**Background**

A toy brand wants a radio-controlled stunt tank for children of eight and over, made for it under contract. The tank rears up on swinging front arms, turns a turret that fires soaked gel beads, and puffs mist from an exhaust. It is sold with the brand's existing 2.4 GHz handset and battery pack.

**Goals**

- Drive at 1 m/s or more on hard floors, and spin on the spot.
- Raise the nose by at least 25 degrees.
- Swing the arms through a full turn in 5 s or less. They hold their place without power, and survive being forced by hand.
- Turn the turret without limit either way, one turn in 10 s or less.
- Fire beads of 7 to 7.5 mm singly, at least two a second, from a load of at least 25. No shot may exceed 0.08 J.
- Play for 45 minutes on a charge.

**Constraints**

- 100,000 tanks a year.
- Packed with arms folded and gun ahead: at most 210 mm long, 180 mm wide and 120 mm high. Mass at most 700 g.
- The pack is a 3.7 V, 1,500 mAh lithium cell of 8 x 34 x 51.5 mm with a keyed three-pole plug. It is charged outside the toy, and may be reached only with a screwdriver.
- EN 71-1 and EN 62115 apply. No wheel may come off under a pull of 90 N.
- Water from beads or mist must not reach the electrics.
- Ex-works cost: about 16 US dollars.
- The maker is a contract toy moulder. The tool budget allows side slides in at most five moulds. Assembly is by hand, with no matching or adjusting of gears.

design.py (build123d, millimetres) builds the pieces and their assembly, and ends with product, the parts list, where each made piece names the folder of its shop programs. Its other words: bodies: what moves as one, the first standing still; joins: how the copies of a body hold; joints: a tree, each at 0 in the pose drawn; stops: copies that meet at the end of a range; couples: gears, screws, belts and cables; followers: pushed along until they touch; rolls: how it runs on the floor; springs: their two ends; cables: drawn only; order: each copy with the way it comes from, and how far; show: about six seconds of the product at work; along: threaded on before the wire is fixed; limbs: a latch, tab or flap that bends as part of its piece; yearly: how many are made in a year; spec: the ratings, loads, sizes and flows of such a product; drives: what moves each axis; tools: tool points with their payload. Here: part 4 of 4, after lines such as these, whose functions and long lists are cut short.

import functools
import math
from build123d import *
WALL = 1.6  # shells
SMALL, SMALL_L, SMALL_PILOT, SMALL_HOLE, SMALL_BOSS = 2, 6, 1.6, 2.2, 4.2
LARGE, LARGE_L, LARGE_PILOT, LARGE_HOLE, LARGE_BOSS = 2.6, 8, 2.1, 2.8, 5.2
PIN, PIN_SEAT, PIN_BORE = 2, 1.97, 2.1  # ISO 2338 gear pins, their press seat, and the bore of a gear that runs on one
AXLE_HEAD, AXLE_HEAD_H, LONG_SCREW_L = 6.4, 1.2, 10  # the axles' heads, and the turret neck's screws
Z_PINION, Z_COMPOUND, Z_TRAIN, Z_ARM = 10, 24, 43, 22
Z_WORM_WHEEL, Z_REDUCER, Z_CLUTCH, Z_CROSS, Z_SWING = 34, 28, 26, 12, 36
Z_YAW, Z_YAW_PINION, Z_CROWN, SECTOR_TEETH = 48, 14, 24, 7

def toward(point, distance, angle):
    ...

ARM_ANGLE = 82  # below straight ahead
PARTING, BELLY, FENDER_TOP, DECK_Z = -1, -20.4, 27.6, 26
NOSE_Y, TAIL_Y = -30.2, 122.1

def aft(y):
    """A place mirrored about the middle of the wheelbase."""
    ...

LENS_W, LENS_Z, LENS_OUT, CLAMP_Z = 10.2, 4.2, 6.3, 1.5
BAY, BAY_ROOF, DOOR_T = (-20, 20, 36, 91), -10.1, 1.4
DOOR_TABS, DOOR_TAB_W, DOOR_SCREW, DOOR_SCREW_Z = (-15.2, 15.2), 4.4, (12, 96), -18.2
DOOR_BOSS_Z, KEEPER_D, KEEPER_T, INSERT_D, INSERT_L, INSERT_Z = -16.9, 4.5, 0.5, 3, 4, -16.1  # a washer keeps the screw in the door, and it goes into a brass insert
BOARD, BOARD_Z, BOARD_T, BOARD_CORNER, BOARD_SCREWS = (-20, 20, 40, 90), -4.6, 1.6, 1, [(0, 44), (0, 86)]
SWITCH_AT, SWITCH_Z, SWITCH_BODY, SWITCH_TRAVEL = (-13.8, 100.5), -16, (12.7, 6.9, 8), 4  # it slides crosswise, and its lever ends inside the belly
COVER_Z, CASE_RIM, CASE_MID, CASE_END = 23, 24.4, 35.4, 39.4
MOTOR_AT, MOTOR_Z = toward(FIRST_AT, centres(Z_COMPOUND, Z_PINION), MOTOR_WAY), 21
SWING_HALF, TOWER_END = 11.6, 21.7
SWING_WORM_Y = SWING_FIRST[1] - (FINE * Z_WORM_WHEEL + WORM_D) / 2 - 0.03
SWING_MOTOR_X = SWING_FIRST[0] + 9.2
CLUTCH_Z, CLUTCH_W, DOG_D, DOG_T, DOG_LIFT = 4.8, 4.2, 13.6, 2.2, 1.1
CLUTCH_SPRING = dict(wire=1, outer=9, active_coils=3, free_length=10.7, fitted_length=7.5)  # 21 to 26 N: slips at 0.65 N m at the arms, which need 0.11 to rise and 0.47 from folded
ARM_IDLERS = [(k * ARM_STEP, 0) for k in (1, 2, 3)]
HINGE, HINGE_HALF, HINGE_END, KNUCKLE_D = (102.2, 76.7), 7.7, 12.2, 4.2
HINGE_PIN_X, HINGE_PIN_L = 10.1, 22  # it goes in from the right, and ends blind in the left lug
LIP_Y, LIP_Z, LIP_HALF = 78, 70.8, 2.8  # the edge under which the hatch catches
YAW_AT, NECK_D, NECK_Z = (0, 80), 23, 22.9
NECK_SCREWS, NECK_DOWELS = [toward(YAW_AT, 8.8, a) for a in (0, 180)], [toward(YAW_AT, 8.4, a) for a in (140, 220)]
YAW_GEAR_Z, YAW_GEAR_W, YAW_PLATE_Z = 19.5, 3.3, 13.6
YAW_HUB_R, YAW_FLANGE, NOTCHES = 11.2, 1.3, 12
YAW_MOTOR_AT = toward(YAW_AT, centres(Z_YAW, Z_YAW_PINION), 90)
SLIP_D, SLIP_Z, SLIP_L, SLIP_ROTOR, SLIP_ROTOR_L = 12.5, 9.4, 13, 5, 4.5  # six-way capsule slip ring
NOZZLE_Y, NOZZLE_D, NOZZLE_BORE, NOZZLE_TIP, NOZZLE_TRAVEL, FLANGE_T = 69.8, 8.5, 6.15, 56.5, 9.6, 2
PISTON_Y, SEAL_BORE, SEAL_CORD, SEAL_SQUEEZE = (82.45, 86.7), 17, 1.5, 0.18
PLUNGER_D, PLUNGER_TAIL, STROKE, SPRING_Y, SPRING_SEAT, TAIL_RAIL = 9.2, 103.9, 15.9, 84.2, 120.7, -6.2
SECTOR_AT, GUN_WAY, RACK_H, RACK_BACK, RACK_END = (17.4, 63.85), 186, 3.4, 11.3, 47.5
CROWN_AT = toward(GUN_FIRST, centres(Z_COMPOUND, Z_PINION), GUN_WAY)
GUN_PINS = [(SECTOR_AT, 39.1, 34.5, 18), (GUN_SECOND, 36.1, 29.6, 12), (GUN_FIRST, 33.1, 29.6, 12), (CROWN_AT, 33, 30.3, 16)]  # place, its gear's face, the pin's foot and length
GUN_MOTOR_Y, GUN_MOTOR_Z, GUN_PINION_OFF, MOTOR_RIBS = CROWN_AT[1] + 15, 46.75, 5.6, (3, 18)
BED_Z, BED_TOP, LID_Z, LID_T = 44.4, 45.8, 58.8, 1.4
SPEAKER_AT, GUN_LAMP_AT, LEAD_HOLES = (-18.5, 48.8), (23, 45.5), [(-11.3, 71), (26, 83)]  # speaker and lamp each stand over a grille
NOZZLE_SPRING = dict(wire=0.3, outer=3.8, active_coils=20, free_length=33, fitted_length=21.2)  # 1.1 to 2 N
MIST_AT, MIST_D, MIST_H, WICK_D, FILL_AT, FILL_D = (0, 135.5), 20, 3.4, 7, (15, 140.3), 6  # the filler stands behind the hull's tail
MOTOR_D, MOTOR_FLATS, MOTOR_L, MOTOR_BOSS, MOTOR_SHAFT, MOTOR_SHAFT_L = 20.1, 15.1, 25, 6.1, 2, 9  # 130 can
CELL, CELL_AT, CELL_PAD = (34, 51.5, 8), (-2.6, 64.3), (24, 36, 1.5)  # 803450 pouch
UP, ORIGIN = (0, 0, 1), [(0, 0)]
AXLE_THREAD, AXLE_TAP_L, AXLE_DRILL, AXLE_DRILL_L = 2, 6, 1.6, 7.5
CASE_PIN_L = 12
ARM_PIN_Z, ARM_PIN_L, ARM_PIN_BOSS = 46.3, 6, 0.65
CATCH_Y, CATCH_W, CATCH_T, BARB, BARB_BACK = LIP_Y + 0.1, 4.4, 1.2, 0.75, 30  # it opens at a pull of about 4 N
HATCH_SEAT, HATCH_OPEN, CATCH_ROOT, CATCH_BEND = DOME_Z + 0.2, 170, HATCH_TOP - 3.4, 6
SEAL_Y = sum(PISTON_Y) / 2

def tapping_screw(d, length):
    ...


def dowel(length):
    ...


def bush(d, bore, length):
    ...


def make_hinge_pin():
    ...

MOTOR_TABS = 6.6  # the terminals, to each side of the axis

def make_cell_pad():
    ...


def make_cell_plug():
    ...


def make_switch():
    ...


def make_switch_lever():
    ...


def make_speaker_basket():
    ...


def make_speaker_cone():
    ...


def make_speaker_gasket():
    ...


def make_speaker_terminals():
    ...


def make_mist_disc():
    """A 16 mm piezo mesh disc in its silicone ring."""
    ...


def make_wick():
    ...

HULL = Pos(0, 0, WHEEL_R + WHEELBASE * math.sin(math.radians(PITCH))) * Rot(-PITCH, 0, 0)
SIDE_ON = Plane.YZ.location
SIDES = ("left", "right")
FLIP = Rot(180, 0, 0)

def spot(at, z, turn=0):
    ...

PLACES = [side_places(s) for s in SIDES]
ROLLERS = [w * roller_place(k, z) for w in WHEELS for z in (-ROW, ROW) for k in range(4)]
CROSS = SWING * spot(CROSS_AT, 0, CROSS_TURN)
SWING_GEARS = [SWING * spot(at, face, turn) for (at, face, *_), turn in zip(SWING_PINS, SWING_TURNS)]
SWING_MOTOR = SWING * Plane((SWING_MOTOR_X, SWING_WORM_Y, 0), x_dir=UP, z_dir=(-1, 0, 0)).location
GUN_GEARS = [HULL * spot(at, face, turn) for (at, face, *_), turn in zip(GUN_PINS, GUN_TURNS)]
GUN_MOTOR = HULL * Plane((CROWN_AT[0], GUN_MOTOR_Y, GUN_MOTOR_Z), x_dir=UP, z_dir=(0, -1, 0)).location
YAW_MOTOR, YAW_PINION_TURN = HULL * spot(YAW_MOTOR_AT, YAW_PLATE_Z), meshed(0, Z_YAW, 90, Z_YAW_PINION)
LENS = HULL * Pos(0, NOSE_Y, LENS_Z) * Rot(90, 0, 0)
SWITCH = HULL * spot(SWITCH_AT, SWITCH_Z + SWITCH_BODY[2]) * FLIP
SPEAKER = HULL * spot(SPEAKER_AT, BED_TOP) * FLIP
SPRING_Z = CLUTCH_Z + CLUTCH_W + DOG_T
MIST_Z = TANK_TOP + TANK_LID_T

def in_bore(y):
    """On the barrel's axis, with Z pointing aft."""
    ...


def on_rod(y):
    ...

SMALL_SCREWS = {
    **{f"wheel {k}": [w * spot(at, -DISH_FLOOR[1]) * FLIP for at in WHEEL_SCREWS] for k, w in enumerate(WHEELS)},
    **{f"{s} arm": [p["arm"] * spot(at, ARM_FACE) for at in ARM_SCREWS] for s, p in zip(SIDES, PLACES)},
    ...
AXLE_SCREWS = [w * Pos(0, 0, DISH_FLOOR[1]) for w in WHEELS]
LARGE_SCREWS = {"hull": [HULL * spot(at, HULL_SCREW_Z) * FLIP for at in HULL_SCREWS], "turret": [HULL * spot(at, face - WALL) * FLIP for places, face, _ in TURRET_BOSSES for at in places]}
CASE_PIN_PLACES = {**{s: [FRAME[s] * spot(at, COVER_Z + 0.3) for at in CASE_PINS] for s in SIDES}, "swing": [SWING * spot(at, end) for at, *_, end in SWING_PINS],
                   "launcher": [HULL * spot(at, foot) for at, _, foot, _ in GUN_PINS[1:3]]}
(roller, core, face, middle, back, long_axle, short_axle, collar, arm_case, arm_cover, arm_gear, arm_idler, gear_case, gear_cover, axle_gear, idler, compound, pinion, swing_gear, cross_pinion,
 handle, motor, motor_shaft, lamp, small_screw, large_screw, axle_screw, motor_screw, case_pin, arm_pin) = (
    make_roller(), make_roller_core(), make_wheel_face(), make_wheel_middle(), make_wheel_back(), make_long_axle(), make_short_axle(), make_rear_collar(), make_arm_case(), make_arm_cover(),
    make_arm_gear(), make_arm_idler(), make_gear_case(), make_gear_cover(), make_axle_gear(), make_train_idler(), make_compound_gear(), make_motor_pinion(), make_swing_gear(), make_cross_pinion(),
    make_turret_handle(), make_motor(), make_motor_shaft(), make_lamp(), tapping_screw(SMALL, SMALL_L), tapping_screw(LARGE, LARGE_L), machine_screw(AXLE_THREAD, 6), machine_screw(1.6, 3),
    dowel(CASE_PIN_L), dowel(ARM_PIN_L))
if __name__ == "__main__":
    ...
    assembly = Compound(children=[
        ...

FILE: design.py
        HULL * spot(CELL_AT, BAY_ROOF) * make_cell_pad(),  # Cell pad-1
        HULL * Pos(17.9, 54, BELLY + DOOR_T - 0.2) * make_cell_plug(),  # Cell plug-1
        SWITCH * make_switch(),  # Switch-1
        SWITCH * make_switch_lever(),  # Switch lever-1
        SPEAKER * make_speaker_basket(),  # Speaker basket-1
        SPEAKER * make_speaker_cone(),  # Speaker cone-1
        SPEAKER * make_speaker_gasket(),  # Speaker gasket-1
        SPEAKER * make_speaker_terminals(),  # Speaker terminals-1
        *[at * lamp for at in (LENS * Pos(0, 0, -2.4), HULL * spot(GUN_LAMP_AT, BED_TOP + 2.2) * FLIP)],  # Lamp
        HULL * spot(MIST_AT, MIST_Z) * make_mist_disc(),  # Mist disc-1
        HULL * spot(MIST_AT, PARTING + 1.4) * make_wick(),  # Wick-1
        *[at * small_screw for places in SMALL_SCREWS.values() for at in places],  # Small screw
        *[at * large_screw for places in LARGE_SCREWS.values() for at in places],  # Shell screw
        *[at * axle_screw for at in AXLE_SCREWS],  # Axle screw
        *[HULL * spot(at, YAW_GEAR_Z - YAW_FLANGE) * FLIP * tapping_screw(SMALL, LONG_SCREW_L) for at in NECK_SCREWS],  # Neck screw
        *[YAW_MOTOR * Pos(s * 4.5, 0, WALL) * motor_screw for s in (-1, 1)],  # Motor screw
        *[at * case_pin for places in CASE_PIN_PLACES.values() for at in places],  # Gear pin
        *[p["arm"] * spot(at, ARM_PIN_Z) * arm_pin for p in PLACES for at in ARM_IDLERS],  # Arm pin
        HULL * spot(SECTOR_AT, GUN_PINS[0][2]) * dowel(GUN_PINS[0][3]),  # Sector pin-1
        HULL * spot(CROWN_AT, GUN_PINS[3][2]) * dowel(GUN_PINS[3][3]),  # Crown pin-1
        HULL * spot(DOOR_SCREW, DOOR_SCREW_Z) * FLIP * axle_screw,  # Door screw-1
        HULL * spot(DOOR_SCREW, DOOR_BOSS_Z + 0.15) * FLIP * bush(KEEPER_D, SMALL, KEEPER_T),  # Keeper washer-1
        HULL * spot(DOOR_SCREW, INSERT_Z) * FLIP * bush(INSERT_D, SMALL, INSERT_L),  # Door insert-1
        HULL * Pos(HINGE_PIN_X, *HINGE) * SIDE_ON * FLIP * make_hinge_pin(),  # Hinge pin-1
    ])


# ---------------------------------------------------------------- product

def point(place, *local):
    return [round(v, 4) for v in (place * Pos(*local)).position]


def way_of(place, *local):
    return [round(a - b, 6) for a, b in zip((place * Pos(*local)).position, place.position)]


def copies(name, *numbers):
    return [f"{name}-{n}" for n in numbers]


def one(*names):
    return [f"{name}-1" for name in names]


def named_sets(name, sets):
    """The copies' names for each set of places."""
    out, first = {}, 1
    for key, places in sets.items():
        out[key], first = copies(name, *range(first, first + len(places))), first + len(places)
    return out


def hinge(name, on, place, axis, **more):
    return dict(name=name, type="hinge", on=on, moves=name, at=point(place), axis=axis, **more)


def geared(follows, drive, ratio, follower, driver):
    return dict(follows=follows, drive=drive, ratio=ratio, between=[follower, driver])


def put(names, way=None, travel=20):
    step = {"put": [names] if isinstance(names, str) else names}
    return {**step, "from": way, "travel": travel} if way else step


def group(name, *steps):
    return {"group": name, "steps": list(steps)}


SCREWS, SHELL_SCREWS, PINS = named_sets("Small screw", SMALL_SCREWS), named_sets("Shell screw", LARGE_SCREWS), named_sets("Gear pin", CASE_PIN_PLACES)
LEFTWARD, RIGHTWARD = [1, 0, 0], [-1, 0, 0]
ABOVE, BELOW, BEHIND, AHEAD = (way_of(HULL, *v) for v in ((0, 0, 1), (0, 0, -1), (0, 1, 0), (0, -1, 0)))
SPEAKER_PARTS = [f"Speaker {part}" for part in ("basket", "cone", "gasket", "terminals")]
WHEEL_NAMES = [f"{s} {w} wheel" for s in SIDES for w in ("pivot", "tip", "rear")]
bodies, joints, couples, followers, joins, order, last_steps = {"hull": ["Lower hull-1"]}, [], [], [], [], [], []

for n, (side, places) in enumerate(zip(SIDES, PLACES), 1):
    out, inner = (LEFTWARD, RIGHTWARD) if n == 1 else (RIGHTWARD, LEFTWARD)
    pair = lambda name: copies(name, 2 * n - 1, 2 * n)
    trio = lambda name: copies(name, 3 * n - 2, 3 * n - 1, 3 * n)
    axle_gears, arm_gears, long_axles, compounds, idlers, arm_idlers = pair("Axle gear"), [f"Arm gear-{n}", f"Tip gear-{n}"], pair("Long axle"), pair("Compound gear"), trio("Train idler"), trio("Arm idler")
    arm_name, wheel_names = f"{side} arm", WHEEL_NAMES[3 * n - 3:3 * n]
    train_names = [wheel_names[0], *(f"{side} idler {k}" for k in (1, 2, 3)), wheel_names[2]]
    arm_names = [wheel_names[0], *(f"{side} arm idler {k}" for k in (1, 2, 3)), wheel_names[1]]
    stage_names = [f"{side} second gear", f"{side} first gear", f"{side} rotor"]
    bodies[arm_name] = [f"Arm case-{n}", f"Arm cover-{n}", f"Swing gear-{n}", *trio("Arm pin"), *SCREWS[arm_name]]
    bodies.update({name: [copy] for name, copy in zip(train_names[1:4] + arm_names[1:4] + stage_names[:2], idlers + arm_idlers + compounds)})
    bodies[stage_names[2]] = [f"Motor shaft-{n}", f"Motor pinion-{n}"]
    bodies.update(zip(wheel_names, ([long_axles[0], axle_gears[0], arm_gears[0]], [f"Short axle-{n}", arm_gears[1]], [long_axles[1], axle_gears[1], f"Rear collar-{n}", f"Axle spacer-{n}"])))
    joints += [hinge(arm_name, "hull", places["arm"] * Pos(0, 0, CASE_END), LEFTWARD)]
    joints += [hinge(name, "hull", at, LEFTWARD) for name, at in zip(train_names + stage_names, places["train"] + places["compounds"] + [places["motor"]])]
    joints += [hinge(name, arm_name, at, LEFTWARD) for name, at in zip(arm_names[1:], places["arm_train"][1:])]
    train_gears, arm_train_gears = [axle_gears[0], *idlers, axle_gears[1]], [arm_gears[0], *arm_idlers, arm_gears[1]]
    couples += [geared(train_names[k], train_names[k + 1], -1, train_gears[k], train_gears[k + 1]) for k in (3, 2, 1, 0)]
    couples += [geared(stage_names[0], train_names[2], -Z_TRAIN / Z_PINION, compounds[0], idlers[1]), geared(stage_names[1], stage_names[0], -Z_COMPOUND / Z_PINION, compounds[1], compounds[0]),
                geared(stage_names[2], stage_names[1], -Z_COMPOUND / Z_PINION, f"Motor pinion-{n}", compounds[1])]
    followers += [dict(joint=arm_names[1], between=[arm_idlers[0], arm_gears[0]], pushed=True)]
    couples += [geared(arm_names[k], arm_names[k - 1], -1, arm_train_gears[k], arm_train_gears[k - 1]) for k in (2, 3, 4)]
    for name, gear, bar in zip(wheel_names, (axle_gears[0], arm_gears[1], axle_gears[1]), (long_axles[0], f"Short axle-{n}", long_axles[1])):
        joins.append([gear, bar, "press"])
        order.append(group(f"{name} axle", put(gear), put(bar, inner, 60)))
    axles = [f"@{name} axle" for name in wheel_names]
    joins += [[a, b, "press"] for a, b in [(f"Motor pinion-{n}", f"Motor shaft-{n}"), *((p, f"Gear cover-{n}") for p in PINS[side]), *((p, f"Arm case-{n}") for p in trio("Arm pin"))]]
    order += [group(f"{side} gear case", put(f"Gear cover-{n}"), put(PINS[side], out), put([f"Motor-{n}", f"Motor shaft-{n}"], inner, 30), put(f"Motor pinion-{n}", out), put(compounds[1], out), put(compounds[0], out),
                    *(put(g, out) for g in (axles[0], *idlers, axles[2])), put([f"Swing gear-{n}", f"Axle spacer-{n}"], out, 45), put(f"Cross pinion-{n}", out), put(f"Gear case-{n}", out, 55), put(SCREWS[f"{side} case"], inner)),
              group(arm_name, put(f"Arm case-{n}"), put(trio("Arm pin"), out), *(put(g, out) for g in (arm_gears[0], *arm_idlers, axles[1])), put(f"Arm cover-{n}", out, 30), put(SCREWS[arm_name], out))]
    last_steps += [put(f"@{arm_name}", out, 45), put(f"Rear collar-{n}", out, 45)]
    for k in range(3 * n - 3, 3 * n):
        name, numbers = WHEEL_NAMES[k], range(8 * k + 1, 8 * k + 9)
        bodies[name] += [f"{part}-{k + 1}" for part in ("Wheel face", "Wheel middle", "Wheel back", "Axle screw")] + SCREWS[f"wheel {k}"]
        for r in numbers:
            bodies[f"roller {r}"] = [f"Roller-{r}", f"Roller core-{r}"]
            joints.append(hinge(f"roller {r}", name, ROLLERS[r - 1], way_of(ROLLERS[r - 1], *UP)))
            joins.append([f"Roller-{r}", f"Roller core-{r}", "press"])
            order.append(group(f"roller {r}", put(f"Roller core-{r}"), put(f"Roller-{r}", way_of(ROLLERS[r - 1], *UP), 25)))
        order.append(group(name, put(f"Wheel back-{k + 1}"), *(put(f"@roller {r}", out) for r in numbers[:4]), put(f"Wheel middle-{k + 1}", out), *(put(f"@roller {r}", out) for r in numbers[4:]),
                           put(f"Wheel face-{k + 1}", out), put(SCREWS[f"wheel {k}"], inner)))
        last_steps += [put(f"@{name}", out, 40), put(f"Axle screw-{k + 1}", out)]

bodies.update({
    "cross shaft": one("Cross shaft", "Clutch hub", "Clutch gear", "Clutch spring", "Spring collar") + copies("Cross pinion", 1, 2), "clutch dog": one("Clutch dog"),
    "swing first gear": one("Worm wheel"), "swing second gear": one("Reducer gear"), "swing rotor": ["Motor shaft-3", "Worm-1"],
    "turret": one("Turret bowl", "Turret top", "Left shroud", "Right shroud", "Muzzle", "Barrel", "Cylinder", "Cylinder head", "Air tube", "Breech", "Launcher bed", "Hopper", "Yaw gear", "Yaw hub", "Slip ring rotor", *SPEAKER_PARTS)
    + one("Sector pin", "Crown pin", "Hinge pin", "Plunger spring") + ["Motor-4", "Lamp-2", *PINS["launcher"], *copies("Turret handle", 1, 2), *copies("Neck screw", 1, 2), *SCREWS["bed"], *SCREWS["hopper"], *SHELL_SCREWS["turret"]],
    "yaw pinion": one("Yaw pinion", "Yaw motor shaft"), "sector": one("Sector gear"), "plunger": one("Plunger", "Piston seal"), "nozzle": one("Nozzle", "Nozzle spring"),
    "launcher second gear": ["Compound gear-5"], "launcher first gear": ["Compound gear-6"], "crown": one("Crown gear"), "launcher rotor": ["Motor shaft-4", "Motor pinion-3"],
    "hatch": one("Hatch"), "switch": one("Switch lever")})
joints += [
    hinge("cross shaft", "hull", CROSS, LEFTWARD), hinge("swing first gear", "hull", SWING_GEARS[0], LEFTWARD), hinge("swing second gear", "hull", SWING_GEARS[1], LEFTWARD),
    hinge("swing rotor", "hull", SWING_MOTOR, AHEAD), hinge("turret", "hull", HULL * spot(YAW_AT, DECK_Z), ABOVE), hinge("yaw pinion", "hull", YAW_MOTOR, ABOVE),
    *(hinge(name, "turret", at, BELOW) for name, at in zip(("sector", "launcher second gear", "launcher first gear", "crown"), GUN_GEARS)), hinge("launcher rotor", "turret", GUN_MOTOR, AHEAD),
    dict(name="nozzle", type="slide", on="turret", moves="nozzle", at=point(in_bore(NOZZLE_Y)), axis=BEHIND, range=[0, NOZZLE_TRAVEL]),
    dict(name="clutch dog", type="slide", on="cross shaft", moves="clutch dog", at=point(CROSS, 0, 0, SPRING_Z), axis=LEFTWARD, range=[0, DOG_LIFT]),
    dict(name="plunger", type="slide", on="turret", moves="plunger", at=point(in_bore(SEAL_Y)), axis=BEHIND, range=[0, STROKE]),
    hinge("hatch", "turret", HULL * Pos(0, *HINGE), RIGHTWARD, range=[0, HATCH_OPEN], after={"catch": CATCH_BEND}, holds_by=one("Hatch", "Turret top")),
    dict(name="switch", type="slide", on="hull", moves="switch", at=point(SWITCH, 0, 0, SWITCH_BODY[2]), axis=LEFTWARD, range=[0, SWITCH_TRAVEL], holds_by=one("Switch lever", "Switch"))]
couples += [
    geared("cross shaft", "left arm", -Z_SWING / Z_CROSS, "Cross pinion-1", "Swing gear-1"), geared("right arm", "cross shaft", -Z_CROSS / Z_SWING, "Swing gear-2", "Cross pinion-2"),
    geared("swing second gear", "cross shaft", -Z_CLUTCH / Z_PINION, *one("Reducer gear", "Clutch gear")), geared("swing first gear", "swing second gear", -Z_REDUCER / Z_PINION, *one("Worm wheel", "Reducer gear")),
    geared("swing rotor", "swing first gear", Z_WORM_WHEEL, *one("Worm", "Worm wheel")), geared("yaw pinion", "turret", -Z_YAW / Z_YAW_PINION, *one("Yaw pinion", "Yaw gear")),
    geared("launcher second gear", "sector", -Z_TRAIN / Z_PINION, "Compound gear-5", "Sector gear-1"), geared("launcher first gear", "launcher second gear", -Z_COMPOUND / Z_PINION, "Compound gear-6", "Compound gear-5"),
    geared("crown", "launcher first gear", -Z_COMPOUND / Z_PINION, "Crown gear-1", "Compound gear-6"), geared("launcher rotor", "crown", Z_CROWN / Z_PINION, "Motor pinion-3", "Crown gear-1")]
followers += [dict(joint=name.lower(), between=one(name, "Sector gear"), toward=-1) for name in ("Plunger", "Nozzle")]
# No plain press fit holds alone: gear pins lie between blind holes, hubs on hexagons and flats are shut in by their cases, the other pins and shafts are knurled, and the plug has a barb.
joins += [[*one(a, b), "press"] for a, b in [
    ("Clutch hub", "Cross shaft"), ("Spring collar", "Cross shaft"), ("Yaw pinion", "Yaw motor shaft"), ("Sector pin", "Turret bowl"), ("Crown pin", "Turret bowl"), ("Hinge pin", "Turret top"), ("Fill plug", "Tank lid"),
    ("Door insert", "Lower hull"), ("Keeper washer", "Door screw")]]
joins += [[a, b, "press"] for a, b in [("Worm-1", "Motor shaft-3"), ("Motor pinion-3", "Motor shaft-4"), *((p, "Swing cover-1") for p in PINS["swing"]), *((p, "Turret bowl-1") for p in PINS["launcher"])]]
# Hot melt holds the electric parts, epoxy the tubes, and solvent cement the ABS pieces; the foam pad is self-adhesive.
joins += [[*one(a, b), "glue"] for a, b in [("Slip ring", "Yaw bracket"), ("Slip ring rotor", "Turret bowl"), ("Switch", "Lower hull"), ("Cell pad", "Lower hull"), ("Lamp", "Nose lens"), ("Speaker basket", "Launcher bed"),
                                            ("Muzzle", "Barrel"), ("Barrel", "Breech"), ("Cylinder", "Cylinder head"), ("Air tube", "Cylinder head"), ("Left shroud", "Right shroud")]]
joins += [["Lamp-2", "Launcher bed-1", "glue"], *([h, "Turret top-1", "glue"] for h in copies("Turret handle", 1, 2))]
joins += [[*one("Tank lid", "Mist tank"), "weld"]]  # ultrasonic; the ridge that melts is not drawn
# The slip ring goes into the open turret, where its leads are soldered; the closed turret then goes on with the capsule hanging below the neck.
order += [
    group("clutch", put("Cross shaft-1"), put("Clutch hub-1", RIGHTWARD, 50), *(put(c, LEFTWARD, 45) for c in one("Clutch gear", "Clutch dog", "Clutch spring", "Spring collar"))),
    group("swing motor", put(["Motor-3", "Motor shaft-3"]), put("Worm-1", AHEAD)),
    group("drive unit", put("Swing cover-1"), put(PINS["swing"], LEFTWARD), put("@swing motor", LEFTWARD), put("Worm wheel-1", LEFTWARD), put("Reducer gear-1", LEFTWARD), put("@clutch", LEFTWARD, 60),
          put("Swing case-1", LEFTWARD, 55), put(SCREWS["swing case"], RIGHTWARD), put("@left gear case", LEFTWARD, 40), put("@right gear case", RIGHTWARD, 40)),
    group("mist pod", put("Mist tank-1"), *(put(c, ABOVE, 25) for c in one("Tank lid", "Wick", "Mist disc", "Fill plug", "Mist cowl")), put(SCREWS["cowl"], ABOVE)),
    group("plunger", put("Plunger-1"), put("Piston seal-1", AHEAD, 30), put("Plunger spring-1", BEHIND, 35)),
    group("cylinder", put("Cylinder head-1"), put("Air tube-1", AHEAD), put("Cylinder-1", BEHIND)),
    group("gun", put("Breech-1"), put("Barrel-1", AHEAD), put("Muzzle-1", AHEAD), put("Left shroud-1", LEFTWARD), put("Right shroud-1", RIGHTWARD),
          put("Nozzle-1", BEHIND), put("Nozzle spring-1", BEHIND, 30), put("@cylinder", BEHIND, 30), put("@plunger", BEHIND, 60)),
    group("launcher motor", put(["Motor-4", "Motor shaft-4"]), put("Motor pinion-3", AHEAD)),
    group("turret top", put("Turret top-1"), put(copies("Turret handle", 1, 2), ABOVE), put("Hatch-1", ABOVE), put("Hinge pin-1", RIGHTWARD, 30)),
    group("turret", put("Turret bowl-1"), put(one("Slip ring", "Slip ring rotor"), BELOW), put(PINS["launcher"] + one("Sector pin", "Crown pin"), ABOVE, 30),
          *(put(c, ABOVE, 30) for c in ("Compound gear-6", "Compound gear-5", "Crown gear-1", "Sector gear-1", "Launcher bed-1")), put(SCREWS["bed"], ABOVE), put(one(*SPEAKER_PARTS), ABOVE), put("Lamp-2", ABOVE),
          put("@launcher motor", ABOVE, 30), put("@gun", ABOVE, 30), put("Hopper-1", ABOVE), put(SCREWS["hopper"], ABOVE), put("@turret top", ABOVE, 35), put(SHELL_SCREWS["turret"], BELOW, 25)),
    group("yaw drive", put("Yaw bracket-1"), put(one("Yaw motor", "Yaw motor shaft"), BELOW), put(copies("Motor screw", 1, 2), ABOVE), put("Yaw pinion-1", ABOVE)),
    group("yaw clutch", put("Yaw hub-1"), put("Yaw gear-1", ABOVE)),
    group("lens", put("Nose lens-1"), put("Lamp-1", BEHIND)),
    group("upper hull", put("Upper hull-1"), put("@lens", BELOW), put("@turret", ABOVE, 30), put("@yaw clutch", BELOW, 30), put(copies("Neck screw", 1, 2), BELOW, 30), put("@yaw drive", BELOW, 30), put(SCREWS["yaw bracket"], BELOW)),
    put("Lower hull-1"), put("Door insert-1", BELOW), put(one("Switch", "Switch lever"), ABOVE, 30), put("Board-1", ABOVE), put(SCREWS["board"], ABOVE), put("@drive unit", ABOVE, 40), put(SCREWS["lugs"], ABOVE, 45),
    put("@mist pod", ABOVE), put(SCREWS["tank"], ABOVE), put("@upper hull", ABOVE, 45), put(SHELL_SCREWS["hull"], BELOW, 30), *last_steps,
    put("Cell pad-1", BELOW), put("Cell-1", BELOW), put("Cell plug-1", BELOW), put("Keeper washer-1", BELOW),
    {"put": ["Battery door-1"], "turn": {"at": point(HULL, 0, BAY[2] - 0.6, BELLY + WALL), "axis": RIGHTWARD, "angle": 20}, "path": [way_of(HULL, 0, 3, -0.4), way_of(HULL, 0, 0, -20)]},
    put("Door screw-1", BELOW)]

# Motor rail: the protected cell, 3.7 V, 1500 mAh, 2 A in play and 5 A with all four 130 motors stalled, through its plug, two pads (J1), a 5 A resettable fuse and the 20 A MOSFET that the belly switch (J2) works, which cuts every drive.
# Logic rail: 3.0 V, 50 mA from a regulator on the board, for controller, radio and lamps.
# Left, right, swing and yaw motor: an H-bridge each (4 A peak), on J3 to J6. Nose lamp: J8. Mist disc: a MOSFET and a tapped step-up coil, on J9. Aerial: a wire on the radio.
# Through the slip ring (J7): launcher motor and speaker, a transistor each, and the turret's lamp. There are no encoders, brakes or sensors.
# Each 130 motor has a resettable fuse of its own, which holds 0.75 A and opens on a stall.
# Every motor is suppressed at its brushes: 100 nF in the end cap of each 130, a ring varistor in the yaw motor
# The keyed plugs on J2 to J9 are not drawn: each lead runs into its socket
SOCKETS = {"J2": (-10.6, 86.1), "J3": (-11.2, 72), "J6": (-5, 86.1), "J8": (-16.2, 86.1), "J9": (16.9, 77.6)}  # JST PH, upright, pins along y
EDGE_SOCKETS = {"J4": (16, 46.25), "J5": (9, 46.25)}  # JST PH, lying, open to the front
SLIP_SOCKET, CELL_PADS, AERIAL_PAD, SOCKET_PITCH = (0, 79.3), [(17.6, 67.6), (17.6, 71.4)], (-17.5, 55.3), 2
BOARD_TOP = BOARD_Z + BOARD_T


def lead(body, d, colour, *points):
    ways = [(Vector(b) - Vector(a)).normalized() for a, b in zip(points, points[1:])]
    ways = [ways[0], *((a + b).normalized() for a, b in zip(ways, ways[1:])), ways[-1]]
    return dict(d=d, finish=f"{colour} pvc", through=[[body, point(HULL, *p), way_of(HULL, *w)] for p, w in zip(points, ways)])


def into(socket, pin):
    """The last stretch of a lead, down into its socket."""
    x, y = SOCKETS[socket]
    return [(x, y + pin * SOCKET_PITCH / 2, z) for z in (BOARD_TOP + 4, BOARD_TOP)]


def into_edge(socket, pin):
    x = EDGE_SOCKETS[socket][0] + pin * SOCKET_PITCH / 2
    return [(x, y, BOARD_TOP + 2.4) for y in (BOARD[2] - 2.5, BOARD[2] + 2)]


def from_neck(k):
    x, y = toward(YAW_AT, 1.3, 60 * k)
    return [(x, y, SLIP_Z + SLIP_L + SLIP_ROTOR_L), (x, y, 30.5)]


def service_loop(k):
    """From the slip ring to its plug, with slack enough to lift the upper hull and reach the plug."""
    x, (dx, dy) = (k - 2.5) * SOCKET_PITCH, toward((0, 0), 1, 60 * k)
    loop = [(-4, 82, 7.2), (-10, 81.6, 7.2), (-17, 80.4, 9.5), (-19, 77.5, 16), (-18.6, 71, 19.4), (-18.6, 65.4, 15.5), (-18.6, 65.6, 9), (-18.2, 71, 6.6), (-14.5, 75.6, 6.6), (-9, 76, 6.8)]
    way = [(a + 0.5 * (k - 2.5), b + 0.5 * (k - 2.5), c + 0.4 * (k % 2 - 0.5)) for a, b, c in loop]
    return [(2 * dx, YAW_AT[1] + 2 * dy, SLIP_Z), *way, (x - 1, 76.4, 7), (x, SLIP_SOCKET[1], 5), (x, SLIP_SOCKET[1], BOARD_TOP)]


TAB_X, TAB_Z, SWING_TABS = MOTOR_L + 3 - MOTOR_Z, [MOTOR_AT[1] + s * MOTOR_TABS for s in (-1, 1)], SWING_MOTOR_X + MOTOR_L + 3
POLES = ((-1, "red"), (1, "black"))
cables = [
    *[lead("hull", d, c, (14, 41, -15.2 + s * 1.3), (16.8, 42.4, -15.2 + s * 1.4), (18, 45.5, -15 + s * 1.8), (18, 49.5, -15 + s * 2.5)) for s, d, c in ((-1, 1.4, "red"), (0, 0.8, "white"), (1, 1.4, "black"))],  # white: the thermistor, for the charger
    *[lead("hull", 1.4, c, (18, 62.5, -15 + s * 2.5), (18 + s * 0.8, 70, -17), (18 + s * 0.8, 83, -17.8), (18 + s * 0.8, 88, -14.8), (18 + s * 0.8, 83, -11.6), (18 + s * 0.8, y + 5, -12.4 + s * 0.6), (x, y, -9.5), (x, y, BOARD_Z))
      for (s, c), (x, y) in zip(POLES, CELL_PADS)],  # a loop, so that the plug comes 30 out of the bay
    *[lead("hull", 0.8, c, (SWITCH_AT[0] - 2.35 - 2.35 * s, SWITCH_AT[1], SWITCH_Z + SWITCH_BODY[2] + 3.2), (SWITCH_AT[0] - 1 - 2 * s, 99, 1.5), (-11.3, 92 - s * 0.3, 6.5 - 2 * s), *into("J2", s)) for s, c in POLES],
    lead("hull", 1, "red", (-TAB_X, MOTOR_AT[0], TAB_Z[0]), (-10.5, 60.6, 4.4), (-11.6, 65, 5.2), (-11.2, 69.5, 4.4), *into("J3", -1)),
    lead("hull", 1, "black", (-TAB_X, MOTOR_AT[0], TAB_Z[1]), (-10.5, 60.6, 17.2), (-12, 66, 14.5), (-11.4, 72, 8), *into("J3", 1)),
    lead("hull", 1, "red", (TAB_X, aft(MOTOR_AT[0]), TAB_Z[0]), (10, 42.5, 5.5), (13.5, 37, 6), (15, 33.5, 3), (15, 34.6, -0.2), *into_edge("J4", -1)),
    lead("hull", 1, "black", (TAB_X, aft(MOTOR_AT[0]), TAB_Z[1]), (11, 42.5, 17), (15.5, 36, 12), (17, 32.5, 4), (17, 34.4, -0.2), *into_edge("J4", 1)),
    lead("hull", 1, "red", (MOTOR_TABS, SWING_TABS, SWING_WORM_Y), (7.6, 31.6, -8), (10, 32.6, -3.6), (10, 34.8, -0.9), *into_edge("J5", 1)),
    lead("hull", 1, "black", (-MOTOR_TABS, SWING_TABS, SWING_WORM_Y), (-5.6, 31.6, -8), (0, 32.4, -3), (6.4, 33.6, -0.8), *into_edge("J5", -1)),
    *[lead("hull", 0.8, c, (4 * s, YAW_MOTOR_AT[1] + 0.9, -12), (3 * s, 104, -11.6), (s - 1, 106.6, -7), (s - 5, 105.6, 0), (-8.2 + 0.5 * s, 101, 5.5), (-8.2 + 0.5 * s, 94, 6.5), (-5.4, 89.4 + s * 0.2, 5.6 - s), *into("J6", s)) for s, c in POLES],

    # The nose lamp's leads pass under the head of the right pivot axle, tacked to the swing cover with hot melt
    *[lead("hull", 0.7, c, (1.25 * s, NOSE_Y + 6.4, LENS_Z), (1.25 * s - 3, -21 + s * 0.5, LENS_Z), (-11.8, -20.6, 2.5 - s * 0.5), (-13.2, -16, -2 - s * 0.5),
           *((-SWING_HALF - 1, y, -7.5 - s * 0.5) for y in (-7, 0, 7)), (-18 + s * 0.5, 24, -3.5), (-21.2, 34, -2.4 + s * 0.5),
           (-21.2, 55, -2.4 + s * 0.5), (-21.2, 76, -2.2 + s * 0.5), (-21, 82, 2.5 + s * 0.5), (-18, 85.3 + s, 4.6), *into("J8", s)) for s, c in POLES],
    *[lead("hull", 0.7, c, (0.5 * s, MIST_AT[1] - MIST_D / 2, 14.6), (0.5 * s, 124.4, 15.8), (0.5 * s, 122, 16.6), (0.5 * s, 118, 16.2), (7 + s * 0.5, 110, 12), (16, 99, 8 + s * 0.5), (16.9, 82, 6.5 + s * 0.6), *into("J9", s)) for s, c in POLES],
    lead("hull", 0.8, "yellow", (*AERIAL_PAD, BOARD_TOP), (*AERIAL_PAD, 10), (*AERIAL_PAD, 22)),
    *[lead("hull", 0.7, c, *service_loop(k)) for k, c in enumerate(("blue", "white", "yellow", "red", "black", "green"))],
    lead("turret", 0.7, "red", *from_neck(2), (-4, 85, 33.7), (-9, 94, 34), (-11, 102.6, 36.4), (-15.6, 104.4, 39.6), (CROWN_AT[0], GUN_MOTOR_Y + MOTOR_L + 3, GUN_MOTOR_Z - MOTOR_TABS)),
    lead("turret", 0.7, "black", *from_neck(1), (-2.6, 85.4, 33.7), (-8, 94.4, 33.8), (-10.2, 103.6, 36.6), (-16.6, 104.8, 42.4), (-18, 104.8, 47), (-18.6, 105, 51), (CROWN_AT[0], GUN_MOTOR_Y + MOTOR_L + 3, GUN_MOTOR_Z + MOTOR_TABS)),
    *[lead("turret", 0.7, c, *from_neck(k), (5, 81.4 + s * 0.5, 33.7), (13, 82.6 + s * 0.5, 34), (23, 83 + s * 0.5, 37.5), (26, 83 + s * 0.5, 43), (26.4, 82.6 + s * 0.5, 48.5), (30 + s * 0.5, 70, 49.5), (30.4 + s * 0.5, 58, 50.5),
           (25.5 + s, 49.5, 55), (GUN_LAMP_AT[0] + s * 1.25, GUN_LAMP_AT[1] + 0.6, 54), (GUN_LAMP_AT[0] + s * 1.25, GUN_LAMP_AT[1], BED_TOP + 6.2)) for s, k, c in ((-1, 5, "yellow"), (1, 0, "green"))],
    *[lead("turret", 0.7, c, *from_neck(k), (-4, 77 - s * 0.5, 33.6), (-9.4, 73.4 - s * 0.5, 35), (-11.3 + s * 0.5, 71.2, 41), (-11.3 + s * 0.5, 70.8, 47), (-12 + s * 0.5, 63, 50.5), (-15.5 + s, 57.5, 51.5),
           (SPEAKER_AT[0] + s, SPEAKER_AT[1] + 6.2, BED_TOP + 3.3)) for s, k, c in ((-1, 3, "blue"), (1, 4, "white"))],
]

GREY, PURPLE, BLACK, WHITE = "#6c6d72 plastic", "#a238dc plastic", "#121216 plastic", "#f0f0ec plastic"
ACETAL, MOTOR = "acetal (POM)", "small brushed DC motor 130, 3.7 V, 13000 rpm, knurled shaft, 100 nF capacitor in its end cap"
MADE = [
    ("ABS", GREY, ["Lower hull", "Upper hull", "Battery door", "Arm case", "Arm cover", "Turret bowl", "Turret top", "Left shroud", "Right shroud", "Muzzle", "Mist tank", "Tank lid", "Mist cowl"]),
    ("ABS", PURPLE, ["Turret handle", "Hatch"]), (ACETAL, PURPLE, ["Rear collar"]),
    ("ABS", BLACK, ["Wheel face", "Wheel middle", "Wheel back", "Gear case", "Gear cover", "Swing case", "Swing cover", "Yaw bracket", "Yaw hub", "Launcher bed", "Hopper", "Breech", "Cylinder head"]),
    ("PC", "#8a1fd0 plastic", ["Nose lens"]), ("TPE", PURPLE, ["Roller"]), ("silicone", "black rubber", ["Fill plug"]),
    (ACETAL, WHITE, ["Roller core", "Axle spacer", "Arm gear", "Tip gear", "Axle gear", "Train idler", "Compound gear", "Worm wheel", "Reducer gear", "Clutch hub", "Clutch dog", "Spring collar", "Plunger", "Nozzle", "Sector gear", "Crown gear", "Yaw gear"]),
    ("PA6", WHITE, ["Arm idler", "Motor pinion", "Clutch gear", "Yaw pinion"]), ("PA6-GF30", BLACK, ["Cross pinion", "Swing gear"]),
    ("free-cutting steel 11SMnPb30", "nickel", ["Cross shaft"]), ("cold-heading steel C10C", "nickel", ["Long axle", "Short axle"]), ("brass C360", "brass", ["Worm"]), ("brass C260", "brass", ["Air tube"]), ("aluminium 6063-T6", "aluminium", ["Cylinder"]), ("aluminium 6063-T6", "black anodised aluminium", ["Barrel"]),
    ("spring steel", "steel", ["Clutch spring", "Plunger spring", "Nozzle spring"]), ("FR4", "green", ["Board"])]
pieces = {name: dict(folder=name.lower().replace(" ", "_"), material=material, finish=finish) for material, finish, names in MADE for name in names}
pieces["Barrel"]["inside"] = pieces["Barrel"]["finish"]
for name in ("Long axle", "Short axle"):
    pieces[name]["threads"] = [{"male": False, "d": AXLE_THREAD, "pitch": 0.4, "from": [0, 0, 0], "to": [0, 0, -AXLE_TAP_L]}]


def bought(name, material, finish, grams, **more):
    return dict(bought=name, material=material, finish=finish, grams=grams, **more)


LOUDSPEAKER = "small loudspeaker 20 x 4, 8 ohm, 0.5 W"
YAW_GEARMOTOR, SLIP_RING, SLIDE_SWITCH = "micro metal gear motor N20, 3 V, 30 rpm, with ring varistor", "capsule slip ring 12.5 mm, 6 ways, 2 A", "slide switch SPDT, 12.7 x 6.9, 4 mm travel, lever 4"
pieces.update({
    "Motor": bought(MOTOR, "steel", "zinc steel", 16.6), "Motor shaft": bought(MOTOR, "steel", "steel", 0.27),
    "Yaw motor": bought(YAW_GEARMOTOR, "steel", "zinc steel", 8.5, threads=[{"male": False, "d": 1.6, "pitch": 0.35, "from": [x, 0, 0], "to": [x, 0, -1.5]} for x in (-4.5, 4.5)]),
    "Yaw motor shaft": bought(YAW_GEARMOTOR, "steel", "steel", 1.5), "Slip ring": bought(SLIP_RING, "ABS", BLACK, 3), "Slip ring rotor": bought(SLIP_RING, "ABS", BLACK, 1),
    "Cell": bought("lithium polymer pouch cell 803450, 3.7 V, 1500 mAh, 10 C, with 8 A protection board and thermistor", "foil pouch, lithium polymer", "silver foil", 28.4),
    "Cell pad": bought("self-adhesive EVA foam pad 24 x 36 x 1.5", "foam", "black foam", 0.1), "Cell plug": bought("keyed three-pole plug and socket, wire to wire, 5 A", "PA6", WHITE, 0.6),
    "Switch": bought(SLIDE_SWITCH, "zinc steel", "zinc steel", 1.54), "Switch lever": bought(SLIDE_SWITCH, "pom", BLACK, 0.3),
    "Speaker basket": bought(LOUDSPEAKER, "zinc steel", "zinc steel", 2.4), "Speaker cone": bought(LOUDSPEAKER, "paper or polyester film", "black", 0.08, flexible=True),
    "Speaker gasket": bought(LOUDSPEAKER, "grey board", "grey", 0.04), "Speaker terminals": bought(LOUDSPEAKER, "epoxy board with solder pads", "green", 0.01), "Lamp": {"bought": "LED 3"},
    "Mist disc": bought("piezo mesh mist disc 16 mm, 110 kHz, 1.5 W, in a silicone ring", "silicone", WHITE, 1.5), "Wick": bought("cotton wick 7 x 15", "felt", "white", 0.1),
    "Piston seal": bought(f"O-ring {SEAL_BORE} x {SEAL_CORD}, silicone, 40 Shore A, with silicone grease", "silicone", "black rubber", 0.12),  # it drags with about 1.3 N
    "Small screw": {"bought": f"TAPPING {SMALL}x{SMALL_L}"}, "Shell screw": {"bought": f"TAPPING {LARGE}x{LARGE_L}"}, "Neck screw": {"bought": f"TAPPING {SMALL}x{LONG_SCREW_L}"},
    "Axle screw": {"bought": "ISO7045 M2x6", "finish": "blackened steel"}, "Motor screw": {"bought": "ISO7045 M1.6x3"},  # both with a locking patch on the thread
    "Door screw": {"bought": "ISO7045 M2x6"}, "Door insert": {"bought": f"INSERT M{SMALL}x{INSERT_L}"}, "Keeper washer": bought(f"nylon retaining washer for M{SMALL}, {KEEPER_D} x {KEEPER_T}", "PA6", WHITE, 0.01),
    "Hinge pin": bought(f"hinge pin {PIN} x {HINGE_PIN_L}, knurled at one end", "steel", "nickel", 0.6),
    **{name: {"bought": f"ISO2338 {PIN}x{length}"} for name, length in (("Gear pin", CASE_PIN_L), ("Arm pin", ARM_PIN_L), ("Sector pin", GUN_PINS[0][3]), ("Crown pin", GUN_PINS[3][3]))}})

MOTOR_RATED, MOTOR_STALL, MOTOR_RPM = 0.0007, 0.0037, 13000
WHEEL_RATIO = Z_TRAIN / Z_PINION * (Z_COMPOUND / Z_PINION) ** 2
ARM_RATIO = Z_WORM_WHEEL * Z_REDUCER / Z_PINION * Z_CLUTCH / Z_PINION * Z_SWING / Z_CROSS
GUN_RATIO = WHEEL_RATIO * Z_CROWN / Z_PINION
YAW_RATIO = Z_YAW / Z_YAW_PINION


def drive(joint, number, ratio, efficiency, most=1, **more):
    return dict(joint=joint, by=[f"Motor-{number}", f"Motor shaft-{number}"], rated=round(MOTOR_RATED * ratio * efficiency, 4), peak=min(round(MOTOR_STALL * ratio * efficiency, 4), most), speed=round(6 * MOTOR_RPM / ratio), **more)


product = {
    "name": "RC stunt tank", "yearly": 100000, "pieces": pieces, "bodies": bodies, "joins": joins, "joints": joints, "couples": couples, "followers": followers,
    "limbs": [{"name": "catch", "of": "Hatch-1", "box": [[-CATCH_W / 2 - 0.1, CATCH_Y - 1, LIP_Z - 3], [CATCH_W / 2 + 0.1, CATCH_Y + CATCH_T + 0.2, CATCH_ROOT]], "at": point(HULL, 0, CATCH_Y + CATCH_T / 2, CATCH_ROOT), "axis": LEFTWARD, "range": [0, CATCH_BEND]}],
    "stops": [{"joint": "plunger", "at": 0, "between": one("Plunger", "Cylinder head")}, {"joint": "plunger", "at": STROKE, "between": one("Plunger", "Launcher bed")},
              {"joint": "nozzle", "at": 0, "between": one("Nozzle", "Breech")}, {"joint": "nozzle", "at": NOZZLE_TRAVEL, "between": one("Nozzle", "Cylinder head")},
              {"joint": "clutch dog", "at": 0, "between": one("Clutch dog", "Clutch gear")}, {"joint": "clutch dog", "at": DOG_LIFT, "between": one("Clutch dog", "Spring collar")},
              {"joint": "hatch", "at": HATCH_OPEN, "between": one("Hatch", "Turret top")}],
    "springs": [{"copy": "Plunger spring-1", "from": ["plunger", point(in_bore(SPRING_Y))], "to": ["turret", point(in_bore(SPRING_SEAT))]},
                {"copy": "Nozzle spring-1", "from": ["nozzle", point(on_rod(NOZZLE_Y))], "to": ["turret", point(on_rod(NOZZLE_Y + NOZZLE_SPRING["fitted_length"]))]},
                {"copy": "Clutch spring-1", "from": ["clutch dog", point(CROSS, 0, 0, SPRING_Z)], "to": ["cross shaft", point(CROSS, 0, 0, SPRING_Z + CLUTCH_SPRING["fitted_length"])]}],
    "drives": [drive("left rear wheel", 1, WHEEL_RATIO, 0.85), drive("right rear wheel", 2, WHEEL_RATIO, 0.85), drive("left arm", 3, ARM_RATIO, 0.35, most=0.65), drive("sector", 4, GUN_RATIO, 0.7),
               dict(joint="turret", by=one("Yaw motor", "Yaw motor shaft"), rated=0.05, peak=0.08, speed=round(6 * 30 / YAW_RATIO))],  # arm and turret: the peak is where the clutch slips
    "tools": [{"on": "Hopper-1", "at": point(HULL, 0, 64, 63), "payload_kg": 0.015}],  # a hopper of wet beads
    "rolls": {"along": [0, -1, 0], "wheels": [[WHEEL_NAMES[k], *copies("Roller", *range(8 * k + 1, 8 * k + 9))] for k in (2, 5)]},
    "cables": cables, "order": order,
    "show": [{"move": {"roll": 80}, "seconds": 0.9}, {"move": {"turret": 360}, "seconds": 2.2}, {"light": True, "move": {"sector": 720}, "seconds": 1, "steady": True},
             {"move": {"left arm": -ARM_ANGLE}, "seconds": 0.8}, {"move": {"left arm": 0}, "seconds": 0.8}, {"move": {"roll": 0}, "seconds": 0.9}],
    "spec": {"grams": 635, "volts": 3.7, "run_hours": 0.75},
}
